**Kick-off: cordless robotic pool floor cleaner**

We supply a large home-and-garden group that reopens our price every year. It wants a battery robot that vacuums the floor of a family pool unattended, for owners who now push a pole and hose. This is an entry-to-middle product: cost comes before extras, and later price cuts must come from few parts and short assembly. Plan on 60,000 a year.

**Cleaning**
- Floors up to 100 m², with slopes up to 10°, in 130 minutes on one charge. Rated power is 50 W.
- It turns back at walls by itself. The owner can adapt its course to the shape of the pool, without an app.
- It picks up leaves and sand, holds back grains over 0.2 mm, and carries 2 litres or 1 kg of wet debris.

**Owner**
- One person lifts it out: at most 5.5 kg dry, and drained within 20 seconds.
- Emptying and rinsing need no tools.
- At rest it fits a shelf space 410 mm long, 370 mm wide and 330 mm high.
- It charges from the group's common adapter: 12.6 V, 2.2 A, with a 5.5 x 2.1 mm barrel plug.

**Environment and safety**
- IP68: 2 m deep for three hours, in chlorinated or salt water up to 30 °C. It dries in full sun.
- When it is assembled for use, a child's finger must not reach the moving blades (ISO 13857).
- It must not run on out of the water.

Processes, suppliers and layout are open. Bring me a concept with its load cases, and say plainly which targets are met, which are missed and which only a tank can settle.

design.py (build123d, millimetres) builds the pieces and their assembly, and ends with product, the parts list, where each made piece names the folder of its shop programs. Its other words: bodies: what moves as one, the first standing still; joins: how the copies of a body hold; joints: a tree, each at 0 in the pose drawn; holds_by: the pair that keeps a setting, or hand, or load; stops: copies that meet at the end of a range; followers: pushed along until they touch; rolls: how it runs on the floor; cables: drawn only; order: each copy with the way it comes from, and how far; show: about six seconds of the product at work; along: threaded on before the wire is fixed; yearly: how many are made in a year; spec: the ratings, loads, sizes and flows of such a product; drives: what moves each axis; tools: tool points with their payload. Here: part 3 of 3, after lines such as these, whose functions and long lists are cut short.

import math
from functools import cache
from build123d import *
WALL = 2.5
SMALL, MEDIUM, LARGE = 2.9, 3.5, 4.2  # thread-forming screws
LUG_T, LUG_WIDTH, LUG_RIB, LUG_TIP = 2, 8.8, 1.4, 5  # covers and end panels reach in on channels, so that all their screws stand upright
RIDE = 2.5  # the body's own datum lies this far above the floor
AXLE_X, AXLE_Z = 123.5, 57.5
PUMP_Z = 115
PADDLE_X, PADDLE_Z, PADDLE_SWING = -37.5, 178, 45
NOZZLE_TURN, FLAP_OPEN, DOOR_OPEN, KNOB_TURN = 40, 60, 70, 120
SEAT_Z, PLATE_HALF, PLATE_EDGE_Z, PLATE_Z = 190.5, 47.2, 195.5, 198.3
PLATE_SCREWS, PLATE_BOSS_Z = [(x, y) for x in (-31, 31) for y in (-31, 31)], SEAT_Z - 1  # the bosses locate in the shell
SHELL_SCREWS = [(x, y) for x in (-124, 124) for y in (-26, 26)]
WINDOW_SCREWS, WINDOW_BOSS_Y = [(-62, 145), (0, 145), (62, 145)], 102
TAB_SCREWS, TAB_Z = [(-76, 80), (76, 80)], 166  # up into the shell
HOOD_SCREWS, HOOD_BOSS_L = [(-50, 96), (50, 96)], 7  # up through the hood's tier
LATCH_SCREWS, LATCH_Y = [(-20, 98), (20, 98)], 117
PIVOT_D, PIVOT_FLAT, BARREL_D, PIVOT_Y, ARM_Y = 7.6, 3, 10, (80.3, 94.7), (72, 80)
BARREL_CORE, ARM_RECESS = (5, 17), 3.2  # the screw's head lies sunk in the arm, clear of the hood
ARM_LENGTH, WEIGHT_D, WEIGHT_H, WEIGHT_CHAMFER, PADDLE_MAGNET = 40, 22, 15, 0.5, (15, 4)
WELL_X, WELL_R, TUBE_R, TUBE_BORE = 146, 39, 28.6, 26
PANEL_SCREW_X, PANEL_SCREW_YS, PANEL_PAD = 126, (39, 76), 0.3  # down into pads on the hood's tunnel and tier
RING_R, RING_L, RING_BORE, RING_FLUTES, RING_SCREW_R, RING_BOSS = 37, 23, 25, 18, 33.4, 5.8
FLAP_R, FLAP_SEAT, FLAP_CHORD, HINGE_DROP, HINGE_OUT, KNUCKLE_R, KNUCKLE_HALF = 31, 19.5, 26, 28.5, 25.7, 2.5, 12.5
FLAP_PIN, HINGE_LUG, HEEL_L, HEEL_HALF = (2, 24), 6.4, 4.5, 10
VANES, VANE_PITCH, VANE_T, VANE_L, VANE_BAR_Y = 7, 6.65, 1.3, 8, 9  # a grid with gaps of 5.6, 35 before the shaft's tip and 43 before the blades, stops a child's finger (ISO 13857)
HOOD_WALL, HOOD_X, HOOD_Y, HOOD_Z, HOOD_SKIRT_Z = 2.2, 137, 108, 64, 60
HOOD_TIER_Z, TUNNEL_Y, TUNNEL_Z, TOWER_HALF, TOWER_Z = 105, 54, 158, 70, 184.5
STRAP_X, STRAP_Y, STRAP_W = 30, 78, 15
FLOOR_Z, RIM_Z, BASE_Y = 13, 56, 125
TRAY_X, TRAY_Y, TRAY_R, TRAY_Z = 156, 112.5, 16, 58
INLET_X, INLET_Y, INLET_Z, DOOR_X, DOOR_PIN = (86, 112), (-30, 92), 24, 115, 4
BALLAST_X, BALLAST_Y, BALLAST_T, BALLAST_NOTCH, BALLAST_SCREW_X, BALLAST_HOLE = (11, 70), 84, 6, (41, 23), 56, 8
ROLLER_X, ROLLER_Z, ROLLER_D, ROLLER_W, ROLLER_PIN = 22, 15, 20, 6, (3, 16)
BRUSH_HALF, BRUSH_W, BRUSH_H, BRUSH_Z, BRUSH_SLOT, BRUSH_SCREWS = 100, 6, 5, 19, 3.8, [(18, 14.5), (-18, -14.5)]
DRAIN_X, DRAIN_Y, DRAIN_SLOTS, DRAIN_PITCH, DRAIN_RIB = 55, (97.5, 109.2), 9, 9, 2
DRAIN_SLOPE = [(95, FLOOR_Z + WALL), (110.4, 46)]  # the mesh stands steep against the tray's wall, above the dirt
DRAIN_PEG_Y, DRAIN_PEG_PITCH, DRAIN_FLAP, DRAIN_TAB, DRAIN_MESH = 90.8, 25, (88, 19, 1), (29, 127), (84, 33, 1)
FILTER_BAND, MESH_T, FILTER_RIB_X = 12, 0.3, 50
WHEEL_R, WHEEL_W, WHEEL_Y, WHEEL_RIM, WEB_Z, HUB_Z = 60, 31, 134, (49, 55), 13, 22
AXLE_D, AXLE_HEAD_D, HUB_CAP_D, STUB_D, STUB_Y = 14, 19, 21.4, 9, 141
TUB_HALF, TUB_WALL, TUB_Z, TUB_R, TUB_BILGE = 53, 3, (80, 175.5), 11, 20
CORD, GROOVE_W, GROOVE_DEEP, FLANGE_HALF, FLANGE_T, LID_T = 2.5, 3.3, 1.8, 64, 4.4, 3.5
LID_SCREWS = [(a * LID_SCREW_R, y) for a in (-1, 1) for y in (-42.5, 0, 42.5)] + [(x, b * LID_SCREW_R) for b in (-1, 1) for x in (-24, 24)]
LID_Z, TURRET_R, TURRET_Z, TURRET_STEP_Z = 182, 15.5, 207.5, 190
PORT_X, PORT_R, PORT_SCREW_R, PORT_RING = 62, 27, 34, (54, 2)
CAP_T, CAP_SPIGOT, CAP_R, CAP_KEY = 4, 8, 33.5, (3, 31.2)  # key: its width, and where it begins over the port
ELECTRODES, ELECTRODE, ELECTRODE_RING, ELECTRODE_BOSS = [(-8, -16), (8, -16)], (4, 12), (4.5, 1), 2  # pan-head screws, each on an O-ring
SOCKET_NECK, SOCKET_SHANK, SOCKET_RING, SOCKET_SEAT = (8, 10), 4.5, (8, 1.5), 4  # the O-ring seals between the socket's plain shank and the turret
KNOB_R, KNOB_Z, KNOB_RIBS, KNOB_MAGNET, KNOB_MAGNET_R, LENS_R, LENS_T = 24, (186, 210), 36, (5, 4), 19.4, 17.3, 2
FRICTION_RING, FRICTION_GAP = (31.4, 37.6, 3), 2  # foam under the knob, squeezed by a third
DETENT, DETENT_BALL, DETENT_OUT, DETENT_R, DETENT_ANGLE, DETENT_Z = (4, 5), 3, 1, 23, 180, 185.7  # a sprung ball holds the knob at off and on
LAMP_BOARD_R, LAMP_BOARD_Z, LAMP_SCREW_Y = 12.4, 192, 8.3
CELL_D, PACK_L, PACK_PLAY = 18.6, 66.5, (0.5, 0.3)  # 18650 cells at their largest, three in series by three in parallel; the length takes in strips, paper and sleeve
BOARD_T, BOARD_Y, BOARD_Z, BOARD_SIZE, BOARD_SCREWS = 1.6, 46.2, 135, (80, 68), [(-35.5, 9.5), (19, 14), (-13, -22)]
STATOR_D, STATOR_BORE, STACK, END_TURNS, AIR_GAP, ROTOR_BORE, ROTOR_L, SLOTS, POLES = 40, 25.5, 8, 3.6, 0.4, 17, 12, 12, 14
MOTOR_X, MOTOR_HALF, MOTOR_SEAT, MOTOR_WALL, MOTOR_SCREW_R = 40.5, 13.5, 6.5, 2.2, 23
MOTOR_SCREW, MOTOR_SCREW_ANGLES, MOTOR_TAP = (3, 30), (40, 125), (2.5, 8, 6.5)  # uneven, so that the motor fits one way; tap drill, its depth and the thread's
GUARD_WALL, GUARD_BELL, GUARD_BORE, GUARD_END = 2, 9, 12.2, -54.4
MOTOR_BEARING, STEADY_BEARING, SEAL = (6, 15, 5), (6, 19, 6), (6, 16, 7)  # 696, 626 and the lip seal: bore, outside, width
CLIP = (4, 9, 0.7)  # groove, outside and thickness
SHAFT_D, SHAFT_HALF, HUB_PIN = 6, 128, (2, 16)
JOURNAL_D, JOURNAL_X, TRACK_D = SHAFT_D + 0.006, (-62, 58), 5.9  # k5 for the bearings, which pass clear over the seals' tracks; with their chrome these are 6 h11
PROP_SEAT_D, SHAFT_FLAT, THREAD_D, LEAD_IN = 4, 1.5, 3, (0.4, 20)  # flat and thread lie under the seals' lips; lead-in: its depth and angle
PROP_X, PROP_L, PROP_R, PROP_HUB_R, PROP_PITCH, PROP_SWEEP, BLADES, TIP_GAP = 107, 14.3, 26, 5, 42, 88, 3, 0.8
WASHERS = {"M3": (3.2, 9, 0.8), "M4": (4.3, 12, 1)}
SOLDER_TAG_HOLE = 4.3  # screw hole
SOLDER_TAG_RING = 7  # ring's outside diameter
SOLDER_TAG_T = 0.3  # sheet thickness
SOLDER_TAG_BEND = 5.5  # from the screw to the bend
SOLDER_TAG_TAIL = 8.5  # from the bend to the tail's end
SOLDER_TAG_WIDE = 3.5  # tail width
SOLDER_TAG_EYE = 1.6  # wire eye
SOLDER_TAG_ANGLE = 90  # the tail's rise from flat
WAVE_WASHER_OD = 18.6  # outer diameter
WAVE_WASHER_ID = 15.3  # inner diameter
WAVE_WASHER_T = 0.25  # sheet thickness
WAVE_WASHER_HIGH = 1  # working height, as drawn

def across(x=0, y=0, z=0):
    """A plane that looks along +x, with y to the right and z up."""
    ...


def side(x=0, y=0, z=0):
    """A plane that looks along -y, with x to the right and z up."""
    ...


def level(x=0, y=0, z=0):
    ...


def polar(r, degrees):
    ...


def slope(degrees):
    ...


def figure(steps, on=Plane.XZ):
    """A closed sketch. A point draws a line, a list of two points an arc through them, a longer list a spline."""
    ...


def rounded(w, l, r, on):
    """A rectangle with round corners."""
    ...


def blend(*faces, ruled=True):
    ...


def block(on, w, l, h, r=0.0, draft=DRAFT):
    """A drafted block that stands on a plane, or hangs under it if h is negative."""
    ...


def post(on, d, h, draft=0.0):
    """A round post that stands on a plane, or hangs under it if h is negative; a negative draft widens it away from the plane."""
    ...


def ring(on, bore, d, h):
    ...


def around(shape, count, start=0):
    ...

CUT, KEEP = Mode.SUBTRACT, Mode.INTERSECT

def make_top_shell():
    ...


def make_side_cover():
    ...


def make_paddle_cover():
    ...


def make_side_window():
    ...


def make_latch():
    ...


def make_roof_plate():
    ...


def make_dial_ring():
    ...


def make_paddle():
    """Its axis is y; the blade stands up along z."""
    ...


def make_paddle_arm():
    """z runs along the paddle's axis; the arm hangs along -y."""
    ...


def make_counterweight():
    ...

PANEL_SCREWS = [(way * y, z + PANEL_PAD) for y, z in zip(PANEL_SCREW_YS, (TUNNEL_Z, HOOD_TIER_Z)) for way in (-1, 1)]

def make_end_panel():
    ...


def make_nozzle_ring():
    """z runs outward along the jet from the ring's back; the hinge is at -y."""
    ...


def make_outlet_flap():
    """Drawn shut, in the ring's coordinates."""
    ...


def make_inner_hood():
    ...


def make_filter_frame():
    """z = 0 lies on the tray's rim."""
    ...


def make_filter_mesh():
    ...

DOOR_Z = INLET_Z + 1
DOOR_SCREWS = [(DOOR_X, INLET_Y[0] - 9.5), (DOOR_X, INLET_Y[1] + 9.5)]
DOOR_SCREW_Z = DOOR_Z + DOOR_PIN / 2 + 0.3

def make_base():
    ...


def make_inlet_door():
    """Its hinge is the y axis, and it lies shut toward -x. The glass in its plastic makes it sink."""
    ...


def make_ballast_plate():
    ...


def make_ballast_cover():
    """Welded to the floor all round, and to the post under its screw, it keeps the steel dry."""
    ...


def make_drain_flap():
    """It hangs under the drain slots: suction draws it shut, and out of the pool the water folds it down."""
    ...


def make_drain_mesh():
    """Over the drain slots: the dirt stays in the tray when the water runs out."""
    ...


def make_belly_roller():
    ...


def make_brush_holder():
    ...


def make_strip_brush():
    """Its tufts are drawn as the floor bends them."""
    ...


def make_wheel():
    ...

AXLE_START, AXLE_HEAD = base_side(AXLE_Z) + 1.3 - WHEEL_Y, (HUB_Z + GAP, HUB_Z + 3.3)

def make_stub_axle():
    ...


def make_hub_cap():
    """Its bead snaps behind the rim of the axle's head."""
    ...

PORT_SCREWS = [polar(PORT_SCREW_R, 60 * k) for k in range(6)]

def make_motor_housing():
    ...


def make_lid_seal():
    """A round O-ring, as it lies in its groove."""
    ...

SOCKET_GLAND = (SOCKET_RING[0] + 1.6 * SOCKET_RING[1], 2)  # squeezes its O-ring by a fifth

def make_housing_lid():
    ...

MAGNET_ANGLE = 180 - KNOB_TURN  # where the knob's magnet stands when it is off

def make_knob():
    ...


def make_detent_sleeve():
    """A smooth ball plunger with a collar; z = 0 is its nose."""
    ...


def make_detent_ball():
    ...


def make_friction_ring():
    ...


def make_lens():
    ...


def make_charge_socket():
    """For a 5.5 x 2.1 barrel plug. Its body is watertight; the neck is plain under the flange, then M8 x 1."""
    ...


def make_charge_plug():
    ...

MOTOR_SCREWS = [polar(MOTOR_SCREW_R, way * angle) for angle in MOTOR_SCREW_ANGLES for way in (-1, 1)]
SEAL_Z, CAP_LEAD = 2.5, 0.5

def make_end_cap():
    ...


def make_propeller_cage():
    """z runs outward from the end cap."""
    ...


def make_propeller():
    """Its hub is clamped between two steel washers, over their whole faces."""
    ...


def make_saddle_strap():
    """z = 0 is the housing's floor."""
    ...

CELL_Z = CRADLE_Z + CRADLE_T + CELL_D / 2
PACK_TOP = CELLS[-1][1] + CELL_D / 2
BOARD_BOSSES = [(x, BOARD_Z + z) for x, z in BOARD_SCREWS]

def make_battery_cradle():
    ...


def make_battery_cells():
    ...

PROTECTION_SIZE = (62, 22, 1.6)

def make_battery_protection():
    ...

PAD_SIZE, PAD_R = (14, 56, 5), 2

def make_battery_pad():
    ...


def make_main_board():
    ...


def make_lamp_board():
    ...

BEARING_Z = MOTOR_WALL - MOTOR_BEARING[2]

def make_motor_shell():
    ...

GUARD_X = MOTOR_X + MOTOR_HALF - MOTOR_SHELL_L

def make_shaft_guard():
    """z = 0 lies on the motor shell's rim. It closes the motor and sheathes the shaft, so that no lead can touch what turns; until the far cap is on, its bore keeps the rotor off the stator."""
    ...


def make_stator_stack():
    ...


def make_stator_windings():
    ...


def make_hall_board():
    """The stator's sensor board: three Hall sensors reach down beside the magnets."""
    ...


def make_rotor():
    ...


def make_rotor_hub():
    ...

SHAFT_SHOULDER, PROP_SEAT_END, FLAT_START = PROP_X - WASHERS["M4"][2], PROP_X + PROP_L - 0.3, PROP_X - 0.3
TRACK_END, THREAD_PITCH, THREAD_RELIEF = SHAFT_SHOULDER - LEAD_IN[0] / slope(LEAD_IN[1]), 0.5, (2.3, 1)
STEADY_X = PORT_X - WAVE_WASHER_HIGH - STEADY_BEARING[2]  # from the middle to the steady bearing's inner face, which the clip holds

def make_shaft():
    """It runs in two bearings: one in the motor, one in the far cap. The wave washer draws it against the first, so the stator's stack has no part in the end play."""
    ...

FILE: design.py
# ======== Standard parts


@cache
def make_screw(d, length):
    """Pan head, cross recess, thread-forming."""
    head, high = 0.95 * d, 0.83 * d
    with BuildPart() as screw:
        revolve(figure([(0, -length), (0.1 * d, -length), (d / 2, 0.8 * d - length), (d / 2, 0), (head, 0), (head, 0.5 * high), [(0.87 * head, 0.84 * high), (0.62 * head, high)], (0, high)]), Axis.Z)
        add(around(blend(rounded(0.3 * d, 0.2 * d, 0, level(z=0.3 * high)), rounded(1.05 * d, 0.2 * d, 0, level(z=high))), 4)[:2], mode=CUT)
    return screw.part


PAN_HEADS = {3: (5.6, 2.4), 4: (8, 3.1)}


@cache
def make_machine_screw(d, length):
    """ISO 7045: pan head, cross recess."""
    head, high = PAN_HEADS[d][0] / 2, PAN_HEADS[d][1]
    with BuildPart() as screw:
        revolve(figure([(0, -length), (0.38 * d, -length), (d / 2, 0.12 * d - length), (d / 2, 0), (head, 0), (head, 0.45 * high), [(0.87 * head, 0.8 * high), (0.6 * head, high)], (0, high)]), Axis.Z)
        add(around(blend(rounded(0.3 * d, 0.2 * d, 0, level(z=0.3 * high)), rounded(1.05 * d, 0.2 * d, 0, level(z=high))), 4)[:2], mode=CUT)
    return screw.part


def make_solder_tag_tag():
    with BuildPart() as tag:
        Cylinder(SOLDER_TAG_RING / 2, SOLDER_TAG_T, align=(Align.CENTER, Align.CENTER, Align.MIN))
        with Locations((SOLDER_TAG_BEND / 2, 0, SOLDER_TAG_T / 2)):
            Box(SOLDER_TAG_BEND, SOLDER_TAG_WIDE, SOLDER_TAG_T)
        with Locations(Location((SOLDER_TAG_BEND, 0, SOLDER_TAG_T / 2), (90, 0, 0))):
            Cylinder(SOLDER_TAG_T / 2, SOLDER_TAG_WIDE)  # rounds the bend
        with Locations(Location((SOLDER_TAG_BEND, 0, SOLDER_TAG_T / 2), (0, -SOLDER_TAG_ANGLE, 0))):
            with Locations(((SOLDER_TAG_TAIL - SOLDER_TAG_WIDE / 2) / 2, 0, 0)):
                Box(SOLDER_TAG_TAIL - SOLDER_TAG_WIDE / 2, SOLDER_TAG_WIDE, SOLDER_TAG_T)
            with Locations((SOLDER_TAG_TAIL - SOLDER_TAG_WIDE / 2, 0, 0)):
                Cylinder(SOLDER_TAG_WIDE / 2, SOLDER_TAG_T)
                Cylinder(SOLDER_TAG_EYE / 2, 3 * SOLDER_TAG_T, mode=Mode.SUBTRACT)
        Cylinder(SOLDER_TAG_HOLE / 2, 3 * SOLDER_TAG_T, mode=Mode.SUBTRACT)
    return tag.part


def make_e_clip():
    groove, d, thick = CLIP
    with BuildPart() as clip:
        add(ring(level(), groove, d, thick))
        extrude(figure([(0, -0.42 * groove), (groove / 2, -0.42 * groove), (d / 2, -0.7 * groove), (d / 2, 0.7 * groove), (groove / 2, 0.42 * groove), (0, 0.42 * groove)], Plane.XY), thick, dir=(0, 0, 1), mode=CUT)
    return clip.part


def wave_washer_helper(radius):
    turns = [math.radians(10 * i) for i in range(36)]
    wave = (WAVE_WASHER_HIGH - WAVE_WASHER_T) / 2
    return Edge.make_spline([(radius * math.cos(a), radius * math.sin(a), wave + wave * math.cos(3 * a)) for a in turns], periodic=True)


def make_wave_washer_washer():
    with BuildPart() as washer:
        sheet = Face.make_surface_from_curves(wave_washer_helper(WAVE_WASHER_ID / 2), wave_washer_helper(WAVE_WASHER_OD / 2))  # the waved underside
        extrude(sheet, amount=WAVE_WASHER_T, dir=(0, 0, 1))
    return washer.part


def make_washer(bore, d, thick):
    with BuildPart() as washer:
        Cylinder(d / 2, thick, align=(Align.CENTER, Align.CENTER, Align.MIN))
        Hole(bore / 2)
    return washer.part


def make_nut(d, flats, high, collar=0.0):
    with BuildPart() as nut:
        with BuildSketch():
            RegularPolygon(flats / 2, 6, major_radius=False)
        extrude(amount=high)
        if collar:
            add(post(level(z=high), flats - 0.4, collar, 15))
        Hole(d / 2)
    return nut.part


def make_pin(d, length):
    with BuildPart() as pin:
        Cylinder(d / 2, length, align=(Align.CENTER, Align.CENTER, Align.MIN))
        chamfer(pin.edges().filter_by(GeomType.CIRCLE), 0.2)
    return pin.part


def make_grooved_pin(d, length):
    """ISO 8742: the ridges of its middle third bite into the hole."""
    with BuildPart() as pin:
        add(make_pin(d, length))
        with Locations((0, 0, length / 2)):
            with PolarLocations(d / 2 - 0.06, 6):
                Box(0.2, 0.2, length / 3)  # drawn as far as they have sunk in
    return pin.part


def make_o_ring(bore, cord):
    with BuildPart() as o_ring:
        Torus((bore + cord) / 2, cord / 2)
    return o_ring.part


def make_bearing_ring(bearing, outer):
    bore, d, width = bearing
    split = bore + 0.32 * (d - bore)
    return make_washer(split + 0.1, d, width) if outer else make_washer(bore, split, width)


def make_lip_seal():
    """The open side with the garter spring, at +z, faces the water."""
    r, h, w = TRACK_D / 2, (SEAL[1] + 0.2 - TRACK_D) / 2, SEAL[2]
    case = [(0.93, 0), (1, 0.1), (1, 0.9), (0.93, 1), (0.76, 1), (0.72, 0.95), (0.72, 0.28)]
    lip = [(0.3, 0.28), (0.25, 0.42), (0.3, 0.56), (0.4, 0.6), (0.4, 0.72), (0.3, 0.76), (0.36, 0.8), (0.36, 0.88), (0.3, 0.95), (0.23, 0.95), (0, 0.72), (0.205, 0.28), (0.22, 0)]
    with BuildPart() as seal:
        revolve(figure([(r + a * h, b * w) for a, b in case] + [(r + a * w, b * w) for a, b in lip]), Axis.Z)
    return seal.part


def make_desiccant():
    with BuildPart() as sachet:
        Box(22, 34, 6, align=(Align.CENTER, Align.CENTER, Align.MIN))
        fillet(sachet.edges(), 2)
    return sachet.part

# Side-entry JST plugs, by family: pitch, width off the board, the socket's length from its pins, what the shroud adds to the row of pins, length when mated. All are drawn as a keyed box in a shroud
PLUGS = {"VH": (3.96, 8.5, 13.4, 3.9, 19), "XH": (2.5, 6.1, 9.2, 4.9, 12), "PH": (2, 4.8, 6.2, 3.9, 8.3)}
# Sockets along the main board's upper edge, plugged from above, and no two alike: family, pins, place, piece
SOCKETS = {"J1": ("VH", 4, -30.5, 16, "Pack"), "J6": ("XH", 2, -17.3, 23.5, "Charge lead"), "J4": ("PH", 2, -9, 26.5, "Electrode"),
           "J3": ("PH", 6, 2.7, 26.5, "Hall"), "J5": ("PH", 5, 17.2, 26.5, "Signal"), "J2": ("VH", 3, 30.7, 16, "Power")}
POWER_PIN_HOLE = 1.7
VH_LATCH, VH_NOTCH = (5, 2, 8), (2.5, 6)  # a JST VH plug's latch: width, height over the header, start from the pins; its notch in the cradle: what it adds to the row of pins, start from the pins
LAMP_PADS = [(8.6, 2.7 * k) for k in range(-2, 3)]


def socket_pin(name, number):
    family, pins, x, y, piece = SOCKETS[name]
    return x - (number - (pins + 1) / 2) * PLUGS[family][0], y


@cache
def make_socket(family, pins):
    pitch, width, high, more, mated = PLUGS[family]
    length = pitch * (pins - 1) + more
    with BuildPart() as socket:
        add(block(level(z=-1.4), length, width, high + 1.4, draft=0))
        add(block(level(z=2), length - 1.2, width - 1.2, high, draft=0), mode=CUT)
        add(block(level(0, width / 2, 2), 1.6, 2, high, draft=0), mode=CUT)  # keyway
    return socket.part


@cache
def make_plug(family, pins):
    pitch, width, high, more, mated = PLUGS[family]
    length = pitch * (pins - 1) + more
    with BuildPart() as plug:
        add(block(level(z=2), length - 1.14, width - 1.14, mated - 2, draft=0))
        add(block(level(0, width / 2 - 0.6, 2), 1.4, 1.2, mated - 2, draft=0))  # key
        if family == "VH":
            wide, proud, start = VH_LATCH
            add(block(level(0, (width + proud) / 2, start), wide, proud, mated - start, draft=0))
    return plug.part


# ======== Places


def place(on=Plane.XY, turn=0):
    """A place on the body; turned by 180, the same place at the other end or side."""
    return Pos(0, 0, RIDE) * Rot(0, 0, turn) * Location(on)


def both(on=Plane.XY):
    return [place(on), place(on, 180)]


def inward(x=0, y=0, z=0):
    return Plane((x, y, z), x_dir=(0, 1, 0), z_dir=(-1, 0, 0))


def outward(x=0, y=0, z=0):
    return Plane((x, y, z), x_dir=(-1, 0, 0), z_dir=(0, 1, 0))


def under(x=0, y=0, z=0):
    return Plane((x, y, z), x_dir=(1, 0, 0), z_dir=(0, 0, -1))


def point(x, y, z):
    return [x, y, z + RIDE]


def socket_place(name):
    family, pins, u, v, piece = SOCKETS[name]
    return place(level(u, BOARD_Y - BOARD_T - PLUGS[family][1] / 2, BOARD_Z + v)) * Rot(0, 0, 180)


def plug_mouth(name, number):
    """Where the wire of that pin enters its plug."""
    (u, v), (pitch, width, high, more, mated) = socket_pin(name, number), PLUGS[SOCKETS[name][0]]
    return u, BOARD_Y - BOARD_T - width / 2, BOARD_Z + v + mated


def wire(d, colour, *corners):
    """Straight runs from corner to corner, joined by bends of three diameters' radius."""
    points = [Vector(corner) for corner in corners]
    ways = [(b - a).normalized() for a, b in zip(points, points[1:])]
    steps = [(points[0], ways[0])]
    for corner, before, after in zip(points[1:], ways, ways[1:]):
        back = 3 * d * slope(before.get_angle(after) / 2)
        steps += [(corner - before * back, before), (corner + after * back, after)]
    return {"d": d, "finish": f"{colour} plastic", "through": [["frame", point(*at), list(way)] for at, way in [*steps, (points[-1], ways[-1])]]}


def copies(name, numbers):
    return [f"{name}-{n}" for n in (range(1, numbers + 1) if isinstance(numbers, int) else numbers)]


def put(names, way=None, travel=30):
    step = {"put": [names] if isinstance(names, str) else names}
    return {**step, "from": list(way), "travel": travel} if way else step


def group(name, *steps):
    return {"group": name, "steps": list(steps)}


RING_X = WELL_X + 0.25
FLOOR_TOP = FLOOR_Z + WALL
WHEELS = [(x, turn) for turn in (0, 180) for x in (AXLE_X, -AXLE_X)]
TAG_Z = TUB_Z[0] + TUB_WALL + ELECTRODE_BOSS
DRAIN_BANK = Plane((DRAIN_X, *(sum(v) / 2 for v in zip(*DRAIN_SLOPE))), x_dir=(1, 0, 0), z_dir=(0, DRAIN_SLOPE[0][1] - DRAIN_SLOPE[1][1], DRAIN_SLOPE[1][0] - DRAIN_SLOPE[0][0]))

if __name__ == "__main__":
    wheel, axle, hub_cap, end_panel, window, latch = make_wheel(), make_stub_axle(), make_hub_cap(), make_end_panel(), make_side_window(), make_latch()
    nozzle, flap, door, roller, drain, ballast, ballast_cover = make_nozzle_ring(), make_outlet_flap(), make_inlet_door(), make_belly_roller(), make_drain_flap(), make_ballast_plate(), make_ballast_cover()
    cap, cage, propeller, strap, seal, pad = make_end_cap(), make_propeller_cage(), make_propeller(), make_saddle_strap(), make_lip_seal(), make_battery_pad()
    drain_mesh = make_drain_mesh()
    small_washer, wide_washer = (make_washer(*size) for size in WASHERS.values())
    flap_pin, port_ring, nozzle_seal, shaft_nut = make_grooved_pin(*FLAP_PIN), make_o_ring(*PORT_RING), make_o_ring(57, 2), make_nut(THREAD_D, 5.5, 2.4, 1.6)
    electrode_seal, tag, electrode_nut = make_o_ring(*ELECTRODE_RING), make_solder_tag_tag(), make_nut(ELECTRODE[0], 7, 3.2, 1.8)
    wheel_at = [place(side(x, -WHEEL_Y, AXLE_Z), turn) for x, turn in WHEELS]
    ring_at, cap_at = both(across(RING_X, 0, PUMP_Z)), both(across(PORT_X, 0, PUMP_Z))
    shell_at, guard_at, detent_at = place(inward(MOTOR_X + MOTOR_HALF, 0, PUMP_Z)), place(inward(GUARD_X, 0, PUMP_Z)), place(level(*polar(DETENT_R, DETENT_ANGLE), DETENT_Z))
    prop_at = [place(across(PROP_X, 0, PUMP_Z)), place(inward(-PROP_X, 0, PUMP_Z))]
    motor_at, arm_at, steady_at = place(inward(MOTOR_X, 0, PUMP_Z)), place(outward(PADDLE_X, ARM_Y[0], PADDLE_Z)), place(inward(-STEADY_X, 0, PUMP_Z))
    assembly = Compound(children=[
        place() * make_base(),  # Base-1
        place() * make_top_shell(),  # Top shell-1
        place(turn=180) * make_side_cover(),  # Side cover-1
        place() * make_paddle_cover(),  # Paddle cover-1
        *[at * window for at in both()],  # Side window
        *[at * latch for at in both()],  # Latch
        *[at * end_panel for at in both()],  # End panel
        place() * make_inner_hood(),  # Inner hood-1
        place() * make_roof_plate(),  # Roof plate-1
        place(level(z=PLATE_Z)) * make_dial_ring(),  # Dial ring-1
        *[place(under(x, y, SEAT_Z - WALL)) * make_screw(SMALL, 8) for x, y in PLATE_SCREWS],  # Roof screw
        *[place(under(x, y, TUNNEL_Z - HOOD_WALL)) * make_screw(LARGE, 16) for x, y in SHELL_SCREWS],  # Shell screw
        *[place(side(x, WINDOW_BOSS_Y - 2, z), turn) * make_screw(SMALL, 9.5) for turn in (0, 180) for x, z in WINDOW_SCREWS],  # Window screw
        *[place(side(x, LATCH_Y - WALL, z), turn) * make_screw(MEDIUM, 9.5) for turn in (0, 180) for x, z in LATCH_SCREWS],  # Latch screw
        *[place(under(x, y, TAB_Z), turn) * make_screw(MEDIUM, 9.5) for turn in (0, 180) for x, y in TAB_SCREWS],  # Cover screw
        *[place(under(x, y, HOOD_TIER_Z - HOOD_WALL), turn) * make_screw(MEDIUM, 9.5) for turn in (0, 180) for x, y in HOOD_SCREWS],  # Cover screw
        *[place(level(PANEL_SCREW_X, y, z + LUG_T), turn) * make_screw(MEDIUM, 9.5) for turn in (0, 180) for y, z in PANEL_SCREWS],  # Panel screw
        place(level(PADDLE_X, 0, PADDLE_Z)) * make_paddle(),  # Paddle-1
        arm_at * make_paddle_arm(),  # Paddle arm-1
        arm_at * Pos(0, -ARM_LENGTH, 1.5) * make_pin(*PADDLE_MAGNET),  # Paddle magnet-1
        arm_at * Pos(0, -ARM_LENGTH, 1.5 + PADDLE_MAGNET[1]) * make_counterweight(),  # Counterweight-1
        place(side(PADDLE_X, ARM_Y[0] + ARM_RECESS, PADDLE_Z)) * small_washer,  # Paddle washer-1
        place(side(PADDLE_X, ARM_Y[0] + ARM_RECESS - WASHERS["M3"][2], PADDLE_Z)) * make_screw(SMALL, 9.5),  # Paddle screw-1
        *[at * nozzle for at in ring_at],  # Nozzle ring
        *[at * flap for at in ring_at],  # Outlet flap
        *[at * Location(across(-FLAP_PIN[1] / 2, -HINGE_DROP, HINGE_OUT)) * flap_pin for at in ring_at],  # Flap pin
        *[at * Pos(0, 0, 1.3) * nozzle_seal for at in ring_at],  # Nozzle O-ring
        *[at * Location(under(x, 0, -WALL - 0.5)) * small_washer for at in ring_at for x in (RING_SCREW_R, -RING_SCREW_R)],  # Nozzle washer
        *[at * Location(under(x, 0, -WALL - 0.5 - WASHERS["M3"][2])) * make_screw(SMALL, 9.5) for at in ring_at for x in (RING_SCREW_R, -RING_SCREW_R)],  # Nozzle screw
        place() * make_motor_housing(),  # Motor housing-1
        place() * make_housing_lid(),  # Housing lid-1
        place(level(z=TUB_Z[1] - GROOVE_DEEP / 2)) * make_lid_seal(),  # Lid O-ring-1
        *[place(level(x, y, TUB_Z[1] + LID_T)) * make_screw(MEDIUM, 13) for x, y in LID_SCREWS],  # Lid screw
        *[place(under(x, y, TUB_Z[0])) * make_machine_screw(*ELECTRODE) for x, y in ELECTRODES],  # Electrode
        *[place(level(x, y, TUB_Z[0] + 0.375 * ELECTRODE_RING[1])) * electrode_seal for x, y in ELECTRODES],  # Electrode O-ring
        *[place(level(x, y, TAG_Z)) * Rot(0, 0, 90) * tag for x, y in ELECTRODES],  # Electrode tag
        *[place(level(x, y, TAG_Z + SOLDER_TAG_T)) * electrode_nut for x, y in ELECTRODES],  # Electrode nut
        place(level(-26, 0, TUB_Z[0] + TUB_WALL)) * make_desiccant(),  # Desiccant-1
        *[at * cap for at in cap_at],  # End cap
        *[at * Pos(0, 0, -1.45) * port_ring for at in cap_at],  # Cap O-ring
        *[at * Pos(0, 0, SEAL_Z + k * SEAL[2]) * seal for at in cap_at for k in (0, 1)],  # Lip seal
        *[at * Pos(x, y, CAP_T) * make_screw(MEDIUM, 13) for at in cap_at for x, y in PORT_SCREWS if abs(y) > 1],  # Cap screw
        *[at * Pos(0, 0, CAP_T) * cage for at in cap_at],  # Propeller cage
        *[at * Pos(x, 0, CAP_T + 3) * make_screw(MEDIUM, 16) for at in cap_at for x in (PORT_SCREW_R, -PORT_SCREW_R)],  # Cage screw
        *[at * strap for at in both(level(STRAP_X, 0, TUB_Z[0]))],  # Saddle strap
        *[place(under(x, y, TUB_Z[0] - WALL)) * make_screw(LARGE, 16) for x in (STRAP_X, -STRAP_X) for y in (STRAP_Y, -STRAP_Y)],  # Strap screw
        shell_at * make_motor_shell(),  # Motor shell-1
        guard_at * make_shaft_guard(),  # Shaft guard-1
        shell_at * Pos(0, 0, BEARING_Z) * make_bearing_ring(MOTOR_BEARING, True),  # Motor bearing outer-1
        shell_at * Pos(0, 0, BEARING_Z) * make_bearing_ring(MOTOR_BEARING, False),  # Motor bearing inner-1
        steady_at * make_bearing_ring(STEADY_BEARING, True),  # Steady bearing outer-1
        steady_at * make_bearing_ring(STEADY_BEARING, False),  # Steady bearing inner-1
        steady_at * Pos(0, 0, -CLIP[2]) * make_e_clip(),  # Shaft clip-1
        steady_at * Pos(0, 0, STEADY_BEARING[2]) * make_wave_washer_washer(),  # Wave washer-1
        motor_at * make_stator_stack(),  # Stator stack-1
        motor_at * make_stator_windings(),  # Stator windings-1
        motor_at * make_hall_board(),  # Stator Hall board-1
        motor_at * make_rotor(),  # Rotor-1
        motor_at * make_rotor_hub(),  # Rotor hub-1
        motor_at * Location(across(-HUB_PIN[1] / 2)) * make_pin(*HUB_PIN),  # Hub pin-1
        *[guard_at * Pos(x, y, GUARD_BELL) * make_machine_screw(*MOTOR_SCREW) for x, y in MOTOR_SCREWS],  # Motor screw
        place(across(z=PUMP_Z)) * make_shaft(),  # Shaft-1
        *[at * propeller for at in prop_at],  # Propeller
        *[at * Pos(0, 0, -WASHERS["M4"][2]) * wide_washer for at in prop_at],  # Propeller washer
        *[at * Pos(0, 0, PROP_L) * small_washer for at in prop_at],  # Nut washer
        *[at * Pos(0, 0, PROP_L + WASHERS["M3"][2]) * shaft_nut for at in prop_at],  # Propeller nut
        place() * make_battery_cradle(),  # Battery cradle-1
        place() * make_battery_cells(),  # Battery cells-1
        place() * make_battery_protection(),  # Battery protection-1
        *[at * pad for at in both(level(1.5 * CELL_D, 0, (PACK_TOP + LID_Z - TUB_WALL - PAD_SIZE[2]) / 2))],  # Battery pad
        place(side(0, BOARD_Y, BOARD_Z)) * make_main_board(),  # Main board-1
        *[place(outward(x, BOARD_Y, z)) * make_screw(SMALL, 9.5) for x, z in BOARD_BOSSES],  # Board screw
        socket_place("J1") * make_socket("VH", 4),  # Pack socket-1
        socket_place("J1") * make_plug("VH", 4),  # Pack plug-1
        socket_place("J2") * make_socket("VH", 3),  # Power socket-1
        socket_place("J2") * make_plug("VH", 3),  # Power plug-1
        socket_place("J3") * make_socket("PH", 6),  # Hall socket-1
        socket_place("J3") * make_plug("PH", 6),  # Hall plug-1
        socket_place("J5") * make_socket("PH", 5),  # Signal socket-1
        socket_place("J5") * make_plug("PH", 5),  # Signal plug-1
        socket_place("J4") * make_socket("PH", 2),  # Electrode socket-1
        socket_place("J4") * make_plug("PH", 2),  # Electrode plug-1
        socket_place("J6") * make_socket("XH", 2),  # Charge lead socket-1
        socket_place("J6") * make_plug("XH", 2),  # Charge lead plug-1
        place(level(z=LAMP_BOARD_Z)) * make_lamp_board(),  # Lamp board-1
        *[place(under(0, y, LAMP_BOARD_Z)) * make_screw(SMALL, 9.5) for y in (LAMP_SCREW_Y, -LAMP_SCREW_Y)],  # Lamp screw
        place() * make_knob(),  # Knob-1
        place(level(*polar(KNOB_MAGNET_R, MAGNET_ANGLE), TURRET_STEP_Z + FRICTION_GAP)) * make_pin(*KNOB_MAGNET),  # Knob magnet-1
        place(level(z=TURRET_STEP_Z + (FRICTION_GAP - FRICTION_RING[2]) / 2)) * make_friction_ring(),  # Friction ring-1
        detent_at * make_detent_sleeve(),  # Detent sleeve-1
        detent_at * make_detent_ball(),  # Detent ball-1
        place(level(z=TURRET_Z - SOCKET_GLAND[1] / 2)) * make_o_ring(*SOCKET_RING),  # Socket O-ring-1
        place(level(z=TURRET_Z)) * make_lens(),  # Lens-1
        place(level(z=TURRET_Z + LENS_T)) * make_charge_socket(),  # Charge socket-1
        place(under(z=TURRET_Z - SOCKET_SEAT)) * make_nut(SOCKET_NECK[0], 10, 2.5),  # Socket nut-1
        place(level(z=TURRET_Z + LENS_T)) * make_charge_plug(),  # Charge plug-1
        place(level(z=TRAY_Z)) * make_filter_frame(),  # Filter frame-1
        place(level(z=TRAY_Z - MESH_T)) * make_filter_mesh(),  # Filter mesh-1
        *[at * door for at in both(level(DOOR_X, sum(INLET_Y) / 2, DOOR_Z))],  # Inlet door
        *[place(level(x, y, DOOR_SCREW_Z), turn) * wide_washer for turn in (0, 180) for x, y in DOOR_SCREWS],  # Door washer
        *[place(level(x, y, DOOR_SCREW_Z + WASHERS["M4"][2]), turn) * make_screw(MEDIUM, 9.5) for turn in (0, 180) for x, y in DOOR_SCREWS],  # Door screw
        *[at * ballast for at in both(level(z=FLOOR_TOP))],  # Ballast plate
        *[at * ballast_cover for at in both(level(z=FLOOR_TOP))],  # Ballast cover
        *[at * wide_washer for at in both(level(BALLAST_SCREW_X, 0, FLOOR_TOP + BALLAST_T + 2))],  # Ballast washer
        *[at * make_screw(MEDIUM, 9.5) for at in both(level(BALLAST_SCREW_X, 0, FLOOR_TOP + BALLAST_T + 2 + WASHERS["M4"][2]))],  # Ballast screw
        *[at * drain for at in both(level(DRAIN_X, DRAIN_PEG_Y, FLOOR_Z))],  # Drain flap
        *[at * drain_mesh for at in both(DRAIN_BANK)],  # Drain mesh
        *[at * roller for at in both(side(ROLLER_X, 0, ROLLER_Z))],  # Belly roller
        place() * make_brush_holder(),  # Brush holder-1
        place() * make_strip_brush(),  # Strip brush-1
        *[place(under(x, y, FLOOR_Z - 2)) * make_screw(SMALL, 8) for x, y in BRUSH_SCREWS],  # Brush screw
        *[at * wheel for at in wheel_at],  # Wheel
        *[at * axle for at in wheel_at],  # Stub axle
        *[at * Pos(0, 0, STUB_Y - WHEEL_Y + WALL) * make_screw(LARGE, 16) for at in wheel_at],  # Axle screw
        *[at * Pos(0, 0, AXLE_HEAD[1]) * hub_cap for at in wheel_at],  # Hub cap
    ])

WHITE, BLACK, GLOSS = "white plastic", "#222224 plastic", "#111113 plastic"
MADE = {  # paddle and lens are smoked and let light through, the mesh is polyester, and the foam is closed-cell EPDM
    "Base": ("ABS", BLACK), "Top shell": ("ASA", WHITE), "Side cover": ("ASA", WHITE), "Paddle cover": ("ASA", WHITE), "Side window": ("ASA", GLOSS), "Latch": ("acetal (POM)", "#3a3a3c plastic"),
    "End panel": ("ASA", GLOSS), "Inner hood": ("ABS", BLACK), "Roof plate": ("PC", GLOSS), "Dial ring": ("PC", "#35aee8 plastic"), "Paddle": ("PC", "#4a4a4e plastic"), "Paddle arm": ("ABS", BLACK),
    "Counterweight": ("stainless steel 316", "stainless steel"), "Nozzle ring": ("ASA", WHITE), "Outlet flap": ("ASA", BLACK), "Motor housing": ("PC-ABS V0", "#c9cfc0 plastic"), "Housing lid": ("PC V0", "clear"),
    "End cap": ("aluminium A380", "black paint"), "Shaft guard": ("PBT-GF30 V0", BLACK), "Propeller cage": ("PC", "clear"), "Saddle strap": ("PC", "clear"), "Motor shell": ("aluminium A380", "aluminium"), "Rotor hub": ("aluminium 6061-T6", "aluminium"),
    "Shaft": ("stainless steel 316", "stainless steel"), "Propeller": ("PP-GF30", "#d8d2a8 plastic"), "Battery cradle": ("ABS V0", BLACK), "Battery pad": ("foam", "black foam"), "Main board": ("FR4", "green"), "Lamp board": ("FR4", "green"),
    "Knob": ("ASA", WHITE), "Friction ring": ("foam", "black foam"), "Lens": ("PC", "#2a2a2e plastic"), "Charge plug": ("silicone", "black rubber"), "Filter frame": ("PP", BLACK), "Filter mesh": ("fabric", "#e6e6e2 fabric"), "Inlet door": ("PP-GF30", BLACK),
    "Ballast plate": ("mild steel S235", "zinc steel"), "Ballast cover": ("ABS", BLACK), "Drain flap": ("silicone", "black rubber"), "Drain mesh": ("fabric", "#e6e6e2 fabric"), "Belly roller": ("acetal (POM)", BLACK), "Brush holder": ("PP", BLACK),
    "Wheel": ("PP", BLACK), "Stub axle": ("acetal (POM)", BLACK), "Hub cap": ("PP", BLACK),
}
SCREWS = {
    "Roof screw": "2.9x8", "Brush screw": "2.9x8", "Window screw": "2.9x9.5", "Paddle screw": "2.9x9.5", "Nozzle screw": "2.9x9.5", "Board screw": "2.9x9.5", "Lamp screw": "2.9x9.5",
    "Latch screw": "3.5x9.5", "Panel screw": "3.5x9.5", "Door screw": "3.5x9.5", "Ballast screw": "3.5x9.5", "Cover screw": "3.5x9.5", "Lid screw": "3.5x13", "Cap screw": "3.5x13", "Cage screw": "3.5x16",
    "Shell screw": "4.2x16", "Strap screw": "4.2x16", "Axle screw": "4.2x16",
}
A4 = {"material": "stainless steel 316", "finish": "stainless steel"}
NBR = {"material": "rubber NBR", "finish": "black rubber"}
NYLON = {"material": "PA6", "finish": "#efeadb plastic"}
MOTOR = "frameless brushless motor 40 x 8, bore 17, 0.1 N m at 2800 rpm, 12 V 50 W, Hall sensors and thermistor"
PACK = "lithium-ion pack 3S3P 18650, 11.1 V 9000 mAh, with protection board and thermistor"
PLUNGER = "press-fit ball plunger 4 x 5, acetal sleeve, stainless ball and spring, 3 to 6 N"
BOUGHT = {
    **{name: {"bought": f"TAPPING {size}", **A4} for name, size in SCREWS.items()},
    **{name: {"bought": "large washer ISO 7093 M3", **A4} for name in ("Paddle washer", "Nozzle washer", "Nut washer")},
    **{name: {"bought": "large washer ISO 7093 M4", **A4} for name in ("Door washer", "Ballast washer", "Propeller washer")},
    "Propeller nut": {"bought": "ISO10511 M3", **A4}, "Motor screw": {"bought": "ISO7045 M3x30", **A4}, "Shaft clip": {"bought": "DIN6799 4"},
    "Wave washer": {"bought": "wave spring washer for bearing 626, 18.6 x 15.3 x 0.25, 25 N", "material": "spring steel", "finish": "bright steel", "grams": 0.172, "flexible": True},
    "Electrode": {"bought": "ISO7045 M4x12", **A4}, "Electrode nut": {"bought": "ISO10511 M4", **A4}, "Electrode O-ring": {"bought": "ORING 4.5x1", **NBR}, "Socket O-ring": {"bought": "ORING 8x1.5", **NBR},
    "Electrode tag": {"bought": "solder tag M4, tail bent up 90 deg", "material": "brass, tinned", "finish": "tinned", "grams": 0.147},
    "Detent sleeve": {"bought": PLUNGER, "material": "acetal (POM)", "finish": "#2f6fc0 plastic", "grams": 0.1}, "Detent ball": {"bought": PLUNGER, "material": "hardened stainless steel", "finish": "stainless steel", "grams": 0.1},
    "Flap pin": {"bought": "grooved pin ISO 8742 2 x 24", "grams": 0.6, **A4}, "Hub pin": {"bought": "ISO2338 2x16", **A4},
    "Paddle magnet": {"bought": "MAGNET 15x4", "finish": "black paint"}, "Knob magnet": {"bought": "MAGNET 5x4", "finish": "black paint"},
    "Nozzle O-ring": {"bought": "ORING 57x2", **NBR}, "Cap O-ring": {"bought": "ORING 54x2", **NBR}, "Lid O-ring": {"bought": "O-ring 127 x 2.5 NBR", "grams": 2.5, **NBR},
    "Lip seal": {"bought": "rotary shaft seal 6 x 16 x 7, type A, FKM, stainless spring", "material": "rubber FKM", "finish": "black rubber", "grams": 2.7},
    "Motor bearing outer": {"bought": "BEARING 696"}, "Motor bearing inner": {"bought": "BEARING 696"}, "Steady bearing outer": {"bought": "BEARING 626"}, "Steady bearing inner": {"bought": "BEARING 626"},
    "Stator stack": {"bought": MOTOR, "material": "laminated silicon steel", "finish": "steel", "grams": 29.5}, "Stator windings": {"bought": MOTOR, "material": "copper, potted", "finish": "copper", "grams": 30},
    "Stator Hall board": {"bought": MOTOR, "material": "glass-epoxy board", "finish": "green", "grams": 1.5}, "Rotor": {"bought": MOTOR, "material": "steel ring with neodymium magnets", "finish": "nickel", "grams": 22.4},
    "Battery cells": {"bought": PACK, "material": "lithium-ion cells", "finish": "#2f6fc0 plastic", "grams": 437}, "Battery protection": {"bought": PACK, "material": "glass-epoxy board", "finish": "green", "grams": 8},
    "Pack socket": {"bought": "JST B4PS-VH header, 10 A", "grams": 1.6, **NYLON}, "Pack plug": {"bought": "JST VHR-4N plug, 10 A", "grams": 1.5, **NYLON},
    "Power socket": {"bought": "JST B3PS-VH header, 10 A", "grams": 1.2, **NYLON}, "Power plug": {"bought": "JST VHR-3N plug, 10 A", "grams": 1.2, **NYLON},
    "Hall socket": {"bought": "JST S6B-PH header", "grams": 0.5, **NYLON}, "Hall plug": {"bought": "JST PHR-6 plug", "grams": 0.3, **NYLON},
    "Signal socket": {"bought": "JST S5B-PH header", "grams": 0.4, **NYLON}, "Signal plug": {"bought": "JST PHR-5 plug", "grams": 0.3, **NYLON},
    "Electrode socket": {"bought": "JST S2B-PH header", "grams": 0.2, **NYLON}, "Electrode plug": {"bought": "JST PHR-2 plug", "grams": 0.2, **NYLON},
    "Charge lead socket": {"bought": "JST S2B-XH header, 3 A", "grams": 0.4, **NYLON}, "Charge lead plug": {"bought": "JST XHP-2 plug, 3 A", "grams": 0.3, **NYLON},
    "Charge socket": {"bought": "watertight DC socket 5.5 x 2.1, IP68, 24 V 5 A, plain shank and M8 x 1", "material": "brass, nickel-plated", "finish": "nickel", "grams": 3.5,
                      "threads": [{"male": True, "d": SOCKET_NECK[0], "pitch": 1, "from": [0, 0, -SOCKET_SHANK], "to": [0, 0, -SOCKET_NECK[1]]}]},
    "Socket nut": {"bought": "panel nut M8 x 1", "material": "brass, nickel-plated", "finish": "nickel", "grams": 0.8, "threads": [{"male": False, "d": 8, "pitch": 1, "from": [0, 0, 0], "to": [0, 0, 2.5]}]},
    "Desiccant": {"bought": "silica gel sachet 3 g, self-adhesive", "material": "paper", "finish": "white paper", "grams": 3},
    "Strip brush": {"bought": "nylon strip brush 200 x 6, trim 17.5", "material": "nylon bristles in a PP back", "finish": "#d9d9d9 plastic", "grams": 9},
}
PIECES = {**{name: {"folder": name.lower().replace(" ", "_"), "material": material, "finish": finish} for name, (material, finish) in MADE.items()}, **BOUGHT}
PIECES["Shaft"]["threads"] = [{"male": True, "d": THREAD_D, "pitch": THREAD_PITCH, "from": [0, 0, way * SHAFT_HALF], "to": [0, 0, way * (PROP_SEAT_END + THREAD_RELIEF[1])]} for way in (1, -1)]

X, Y, Z, NX, NY, NZ = (1, 0, 0), (0, 1, 0), (0, 0, 1), (-1, 0, 0), (0, -1, 0), (0, 0, -1)
ENDS = [(1, "front", 1, X, NX), (2, "rear", -1, NX, X)]  # copy, name, sign, outward, inward
SIDES = [(1, "Paddle cover-1", Y, NY), (2, "Side cover-1", NY, Y)]
WHEEL_NAMES = ["front right wheel", "rear right wheel", "rear left wheel", "front left wheel"]
PLUGGED = [piece for *_, piece in SOCKETS.values()]
OVER_PACK, COIL_END, LEAD_R, BESIDE_MOTOR = PACK_TOP + 1.9, MOTOR_X - STACK / 2 - END_TURNS, 15.4, 27.5


def pack_lead(d, colour, pin):
    """From the protection board along the hollow beside the upper cells."""
    (x, y, z), lane, top = plug_mouth("J1", pin), -38.3 - 1.9 * pin, OVER_PACK + 0.8 - 0.8 * pin
    start = (2 - PROTECTION_SIZE[0] / 2, -(PACK_L + d) / 2 - PROTECTION_SIZE[2], CELL_Z + 17.8 - 1.9 * pin)
    return wire(d, colour, start, (lane, *start[1:]), (lane, 10, CELL_Z + 16), (lane, 27 + 2 * pin, top), (x, y, top), (x, y, z))


def charge_lead(colour, pin):
    """The lid's leads lie in a loop on the pack, so that the lid stands upright beside the rim while they are plugged."""
    (x, y, z), start, turn = plug_mouth("J6", pin), 2.2 * (pin - 1.5), -20 - 2 * pin
    return wire(1.3, colour, (start, 0, TURRET_Z + LENS_T - 13), (start, 0, OVER_PACK), (start, turn, OVER_PACK), (x, turn, OVER_PACK), (x, y, OVER_PACK), (x, y, z))


def lamp_lead(colour, pin):
    (x, y, z), pad, out, back, turn = plug_mouth("J5", pin), LAMP_PADS[pin - 1], 2 + 1.2 * pin, 20.4 - 1.2 * pin, 1.2 * pin - 27
    return wire(0.9, colour, (*pad, LAMP_BOARD_Z), (*pad, LAMP_BOARD_Z - 3), (out, pad[1], OVER_PACK), (out, turn, OVER_PACK), (back, turn, OVER_PACK), (back, 30, OVER_PACK), (x, y, OVER_PACK), (x, y, z))


def phase_lead(colour, pin):
    """The motor's leads are laid up the housing's corner before the cradle goes in."""
    (x, y, z), low, lane, top = plug_mouth("J2", pin), PUMP_Z + 2.2 * (2 - pin), 36.5 + 1.9 * pin, 173.3 + 1.55 * pin
    return wire(1.6, colour, (COIL_END, LEAD_R, low), (22, LEAD_R, low), (22, BESIDE_MOTOR, low), (44.2, BESIDE_MOTOR, low), (44.2, lane, low), (44.2, lane, top), (x, y, top), (x, y, z))


def hall_lead(colour, pin):
    (x, y, z), (row, column) = plug_mouth("J3", pin), divmod(pin - 1, 2)
    start, rise, over, lane, top = PUMP_Z + 1.1 * (pin - 3.5), 18 + 1.1 * pin, PUMP_Z + 17 - 1.1 * pin, (41.2 + 1.1 * column, 44 + 1.1 * row), 173.2 + 1.1 * column
    return wire(0.9, colour, (COIL_END - 1.2, -LEAD_R, start), (rise, -LEAD_R, start), (rise, -LEAD_R, over), (rise, BESIDE_MOTOR, over), (lane[0], BESIDE_MOTOR, over), (*lane, over), (*lane, top), (x + 6, lane[1], top), (x, y, top), (x, y, z))


def electrode_lead(pin):
    (x, y, z), (u, v), eye, lane = plug_mouth("J4", pin), ELECTRODES[2 - pin], TAG_Z + SOLDER_TAG_TAIL - SOLDER_TAG_WIDE / 2, (1.3 * pin - 44, 46.6 - 1.3 * pin)
    return wire(1.1, "blue", (u, v + SOLDER_TAG_BEND, eye), (u, 27 - 2 * pin, eye), (lane[0], 27 - 2 * pin, eye), (*lane, eye), (*lane, 174), (x - 7, lane[1], 174), (x, y, 174), (x, y, z))


product = {
    "name": "Cordless pool floor cleaner",
    "yearly": 60000,
    "pieces": PIECES,
    "bodies": {
        "frame": ["Base-1"],
        "propellers": ["Shaft-1", "Rotor hub-1", "Hub pin-1", "Rotor-1", "Motor bearing inner-1", "Steady bearing inner-1", "Shaft clip-1", *(c for name in ("Propeller", "Propeller washer", "Nut washer", "Propeller nut") for c in copies(name, 2))],
        "paddle": ["Paddle-1", "Paddle arm-1", "Paddle magnet-1", "Counterweight-1", "Paddle washer-1", "Paddle screw-1"],
        "knob": ["Knob-1", "Knob magnet-1"],
        "detent": ["Detent ball-1"],
        **{f"{end} nozzle": [f"Nozzle ring-{n}", f"Flap pin-{n}", *copies("Nozzle washer", (2 * n - 1, 2 * n)), *copies("Nozzle screw", (2 * n - 1, 2 * n))] for n, end, *_ in ENDS},
        **{f"{end} {body}": [f"{piece}-{n}"] for body, piece in (("flap", "Outlet flap"), ("door", "Inlet door"), ("roller", "Belly roller")) for n, end, *_ in ENDS},
        **{name: [f"Wheel-{n}"] for n, name in enumerate(WHEEL_NAMES, 1)},
    },

    "joins": [
        ["Dial ring-1", "Roof plate-1", "weld"], ["Filter frame-1", "Filter mesh-1", "overmould"],
        ["Counterweight-1", "Paddle arm-1", "glue"], ["Knob magnet-1", "Knob-1", "glue"], ["Charge plug-1", "Charge socket-1", "press"],
        ["Desiccant-1", "Motor housing-1", "glue"], ["Detent sleeve-1", "Housing lid-1", "press"],
        *([piece, "Battery cells-1", "glue"] for piece in ("Battery protection-1", "Battery pad-1", "Battery pad-2")),
        ["Rotor-1", "Rotor hub-1", "glue"], ["Motor shell-1", "Stator stack-1", "glue"], ["Motor bearing outer-1", "Motor shell-1", "press"],
        ["Hub pin-1", "Shaft-1", "press"], ["Hub pin-1", "Rotor hub-1", "press"],  # m6 in reamed holes, a transition fit; the rotor covers both its ends
        ["Motor bearing inner-1", "Shaft-1", "press"], ["Steady bearing inner-1", "Shaft-1", "press"], ["Shaft clip-1", "Shaft-1", "snap"],
        *([f"Flap pin-{n}", f"Nozzle ring-{n}", "press"] for n in (1, 2)),
        *([seal, f"End cap-{n}", "press"] for n in (1, 2) for seal in copies("Lip seal", (2 * n - 1, 2 * n))),
        *([f"{piece}-{n}", "Base-1", how] for n in (1, 2) for piece, how in (("Latch", "snap"), ("Drain flap", "snap"), ("Drain mesh", "glue"), ("Ballast cover", "weld"))),
        *([f"Hub cap-{n}", f"Stub axle-{n}", "snap"] for n in range(1, 5)),
        *(join for name in PLUGGED for join in ([f"{name} socket-1", "Main board-1", "solder"], [f"{name} plug-1", f"{name} socket-1", "press"])),
    ],
    "joints": [
        {"name": "propellers", "type": "hinge", "on": "frame", "moves": "propellers", "at": point(0, 0, PUMP_Z), "axis": X},
        {"name": "paddle", "type": "hinge", "on": "frame", "moves": "paddle", "at": point(PADDLE_X, PIVOT_Y[1], PADDLE_Z), "axis": Y, "range": [-PADDLE_SWING, PADDLE_SWING], "holds_by": "load"},
        {"name": "knob", "type": "hinge", "on": "frame", "moves": "knob", "at": point(0, 0, TURRET_Z), "axis": Z, "range": [0, KNOB_TURN], "holds_by": ["Friction ring-1", "Knob-1"]},
        {"name": "detent", "type": "slide", "on": "frame", "moves": "detent", "at": point(*polar(DETENT_R, DETENT_ANGLE), DETENT_Z), "axis": NZ, "range": [0, DETENT_OUT]},
        *(joint for n, end, s, out, back in ENDS for joint in (
            {"name": f"{end} nozzle", "type": "hinge", "on": "frame", "moves": f"{end} nozzle", "at": point(s * RING_X, 0, PUMP_Z), "axis": out, "range": [-NOZZLE_TURN, NOZZLE_TURN], "holds_by": [f"Nozzle O-ring-{n}", f"Nozzle ring-{n}"]},
            {"name": f"{end} flap", "type": "hinge", "on": f"{end} nozzle", "moves": f"{end} flap", "at": point(s * (RING_X + HINGE_OUT), 0, PUMP_Z - HINGE_DROP), "axis": [0, s, 0], "range": [0, FLAP_OPEN], "holds_by": "load"},
            {"name": f"{end} door", "type": "hinge", "on": "frame", "moves": f"{end} door", "at": point(s * DOOR_X, s * sum(INLET_Y) / 2, DOOR_Z), "axis": [0, s, 0], "range": [0, DOOR_OPEN], "holds_by": "load"},
            {"name": f"{end} roller", "type": "hinge", "on": "frame", "moves": f"{end} roller", "at": point(s * ROLLER_X, 0, ROLLER_Z), "axis": Y})),
        *({"name": name, "type": "hinge", "on": "frame", "moves": name, "at": point(*(-v if turn else v for v in (x, -WHEEL_Y - WHEEL_W / 2)), AXLE_Z), "axis": Y} for name, (x, turn) in zip(WHEEL_NAMES, WHEELS)),
    ],
    "stops": [
        *({"joint": "paddle", "at": at, "between": ["Paddle-1", "Paddle cover-1"]} for at in (-PADDLE_SWING, PADDLE_SWING)),
        *({"joint": "knob", "at": at, "between": ["Knob-1", "Housing lid-1"]} for at in (0, KNOB_TURN)),
        *({"joint": f"{end} {body}", "at": at, "between": [f"{piece}-{n}", other.format(n)]} for n, end, *_ in ENDS for body, piece, other, limits in (
            ("nozzle", "Nozzle ring", "End panel-{}", (-NOZZLE_TURN, NOZZLE_TURN)), ("flap", "Outlet flap", "Nozzle ring-{}", (0, FLAP_OPEN)), ("door", "Inlet door", "Base-1", (0, DOOR_OPEN))) for at in limits),
    ],
    "followers": [{"joint": "detent", "between": ["Detent ball-1", "Knob-1"], "toward": -1}],
    "drives": [{"joint": "propellers", "by": ["Stator stack-1", "Rotor-1"], "rated": 0.1, "peak": 0.14, "speed": 2800 * 6, "brake": False}],  # peak: at the controller's limit of 4.5 A
    "tools": [{"on": "Base-1", "at": point(0, 0, INLET_Z), "payload_kg": 1}],  # wet debris in the tray
    "rolls": {"along": X, "wheels": [[name, f"Wheel-{n}"] for n, name in enumerate(WHEEL_NAMES, 1)]},
    # Rails. Pack: 11.1 V, 3 A mean, at most 4.5 A and 50 W, by J1 and a 10 A fuse to three half bridges. Logic: 5 V, 40 mA, from a regulator on the main board.
    # Charger: 12.6 V 2.2 A, by the socket in the knob, J6, a 3 A fuse, a switch and a diode. The controller closes that switch only while the pack is at 0 to 45 C and the
    # charger gives under 13.2 V. Motor: phases by J2, Hall sensors and thermistor by J3. Pack thermistor: J1. Water electrodes: J4.
    # Lamps and the knob's Hall switch: J5. The paddle's linear Hall sensor is on the main board. The knob is the stop: when it is off, it cuts off the half bridges and
    # the motor's and paddle's sensors, and the controller sleeps; the pack then gives 0.2 mA.
    "cables": [
        pack_lead(1.8, "red", 1), pack_lead(1.8, "black", 2), pack_lead(1.1, "white", 3), pack_lead(1.1, "white", 4),
        charge_lead("red", 1), charge_lead("black", 2),
        phase_lead("blue", 1), phase_lead("green", 2), phase_lead("yellow", 3),
        electrode_lead(1), electrode_lead(2),
        *(hall_lead(colour, pin) for pin, colour in enumerate(("red", "black", "yellow", "green", "blue", "white"), 1)),
        *(lamp_lead(colour, pin) for pin, colour in enumerate(("red", "black", "yellow", "green", "blue"), 1)),
    ],
    "order": [
        group("rotor", put("Shaft-1"), put("Rotor hub-1", X, 110), put("Hub pin-1", Y), put("Rotor-1", NX, 185)),
        group("motor", put("Motor shell-1"), put(["Motor bearing outer-1", "Motor bearing inner-1"], NX), put(["Stator stack-1", "Stator windings-1", "Stator Hall board-1"], NX), put("@rotor", NX, 115)),
        *(group(f"{end} cap", put(f"End cap-{n}"), put(f"Lip seal-{2 * n - 1}", out), put(f"Lip seal-{2 * n}", out), put(f"Cap O-ring-{n}", back), *([put("Wave washer-1", back)] if n == 2 else [])) for n, end, s, out, back in ENDS),
        group("drive", put("@front cap"), put("@motor", NX, 90), put("Shaft clip-1", NY), put("Shaft guard-1", NX, 175), put(copies("Motor screw", 4), NX, 45), put(["Steady bearing outer-1", "Steady bearing inner-1"], NX, 85)),
        group("board", put("Main board-1"), put([f"{name} socket-1" for name in PLUGGED], NY, 15)),
        group("battery", put("Battery cradle-1"), put("@board", Y), put(copies("Board screw", 3), Y), put(["Battery cells-1", "Battery protection-1"], Z, 45), put(copies("Battery pad", 2), Z)),
        group("knob", put("Knob-1"), put("Knob magnet-1", NZ)),
        group("lid", put("Housing lid-1"), put(["Detent sleeve-1", "Detent ball-1"], Z), put("Friction ring-1", Z), put("@knob", Z), put("Socket O-ring-1", Z), put("Lens-1", Z), put("Charge socket-1", Z),
              put("Socket nut-1", NZ, 40),  # it lies between two bosses, and the socket is screwed into it from above
              put("Lamp board-1", NZ), put(copies("Lamp screw", 2), NZ)),
        group("sealed unit", put("Motor housing-1"), put(copies("Electrode O-ring", 2), NZ), put(copies("Electrode", 2), NZ), put(copies("Electrode tag", 2), Z, 100), put(copies("Electrode nut", 2), Z, 100), put("Desiccant-1", Z, 100),
              put("@drive", X, 200), put(copies("Cap screw", 4), X), put("@rear cap", NX, 85), put(copies("Cap screw", range(5, 9)), NX),
              put("@battery", Z, 80), put([f"{name} plug-1" for name in PLUGGED], Z), put("Lid O-ring-1", Z), put("@lid", Z), put(copies("Lid screw", len(LID_SCREWS)), Z),
              *(step for n, end, s, out, back in ENDS for step in (*(put(f"{name}-{n}", out) for name in ("Propeller washer", "Propeller", "Nut washer", "Propeller nut")), put(f"Propeller cage-{n}", out, 75), put(copies("Cage screw", (2 * n - 1, 2 * n)), out, 90)))),
        *(step for n, end, s, out, back in ENDS for step in (
            group(f"{end} nozzle", put(f"Nozzle ring-{n}"), put(f"Outlet flap-{n}", out), put(f"Flap pin-{n}", Y, 55)),
            group(f"{end} end", put(f"End panel-{n}"), put(f"Nozzle O-ring-{n}", out, 40), put(f"@{end} nozzle", out, 45), put(copies("Nozzle washer", (2 * n - 1, 2 * n)), back), put(copies("Nozzle screw", (2 * n - 1, 2 * n)), back)))),
        group("paddle arm", put("Paddle arm-1"), put("Paddle magnet-1", Y), put("Counterweight-1", Y)),
        *(group(f"side {n}", put(cover), put(f"Side window-{n}", out, 45), put(copies("Window screw", range(3 * n - 2, 3 * n + 1)), back), put(f"Latch-{n}", back, 45), put(copies("Latch screw", (2 * n - 1, 2 * n)), back),
                *([put("Paddle-1", Y, 90), put("@paddle arm", NY), put("Paddle washer-1", NY), put("Paddle screw-1", NY)] if n == 1 else [])) for n, cover, out, back in SIDES),
        group("roof", put("Roof plate-1"), put("Dial ring-1", Z)),
        group("shell", put("Top shell-1"), put("@roof", Z), put(copies("Roof screw", 4), NZ), *(step for n, cover, out, back in SIDES for step in (put(f"@side {n}", out, 90), put(copies("Cover screw", (2 * n - 1, 2 * n)), NZ, 130)))),
        group("top", put("Inner hood-1"), *(step for n, end, s, out, back in ENDS for step in (put(f"@{end} end", out), put(copies("Panel screw", range(4 * n - 3, 4 * n + 1)), Z, 90))),
              put("@shell", Z, 160), put(copies("Shell screw", 4), NZ, 115), put(copies("Cover screw", range(5, 9)), NZ, 65),
              put("@sealed unit", NZ, 180), put(copies("Saddle strap", 2), NZ, 60), put(copies("Strap screw", 4), NZ, 60), put("Charge plug-1", Z)),
        group("brush", put("Brush holder-1"), put("Strip brush-1", Z)),
        put("Base-1"), put(copies("Drain mesh", 2), Z, 70), put(copies("Drain flap", 2), NZ), put(copies("Belly roller", 2), NZ), put("@brush", NZ), put(copies("Brush screw", 2), NZ),
        *(put(copies(name, count), Z, 70) for name, count in (("Ballast plate", 2), ("Ballast cover", 2), ("Ballast washer", 2), ("Ballast screw", 2), ("Inlet door", 2), ("Door washer", 4), ("Door screw", 4))),
        *(put(copies(name, numbers), way, 45) for numbers, way in (((1, 2), NY), ((3, 4), Y)) for name in ("Wheel", "Stub axle", "Axle screw", "Hub cap")),
        group("filter", put("Filter mesh-1"), put("Filter frame-1", Z)), put("@filter", Z), put("@top", Z, 100),
    ],
    "show": [
        {"move": {"knob": KNOB_TURN, "front nozzle": 20, "rear nozzle": -20}, "seconds": 0.8},
        {"light": True, "seconds": 0.2},
        {"move": {"propellers": 720, "rear flap": FLAP_OPEN, "front door": DOOR_OPEN, "rear door": DOOR_OPEN, "paddle": -PADDLE_SWING, "roll": 50}, "seconds": 0.6},
        {"move": {"propellers": 2880, "roll": 350}, "seconds": 1.4, "steady": True},
        {"move": {"paddle": 0, "rear flap": 0}, "seconds": 0.5},
        {"move": {"propellers": 2160, "front flap": FLAP_OPEN, "paddle": PADDLE_SWING, "roll": 300}, "seconds": 0.6},
        {"move": {"propellers": 0, "roll": 0}, "seconds": 1.4, "steady": True},
        {"move": {"paddle": 0, "front flap": 0, "front door": 0, "rear door": 0}, "seconds": 0.5},
    ],
    "spec": {
        "size": [367, 330, 294], "grams": 4700,
        "volts": 11.1, "watts": 50, "run_hours": 2.17, "ip": 68,
        "flows": [{"of": "water", "bar": 0.02, "in": point(sum(INLET_X) / 2, sum(INLET_Y) / 2, FLOOR_Z + 2), "out": point(RING_X + FLAP_SEAT - 6, 0, PUMP_Z + VANE_PITCH / 2), "open": {"front door": DOOR_OPEN, "front flap": FLAP_OPEN}, "bore": 5}],
        "loads": [{"joint": "propellers", "newton_metres": 0.28}, {"on": "Base-1", "newtons": 65, "way": NZ, "at": point(0, 0, FLOOR_TOP)}],  # water, debris and ballast, as it is lifted out
    },
}
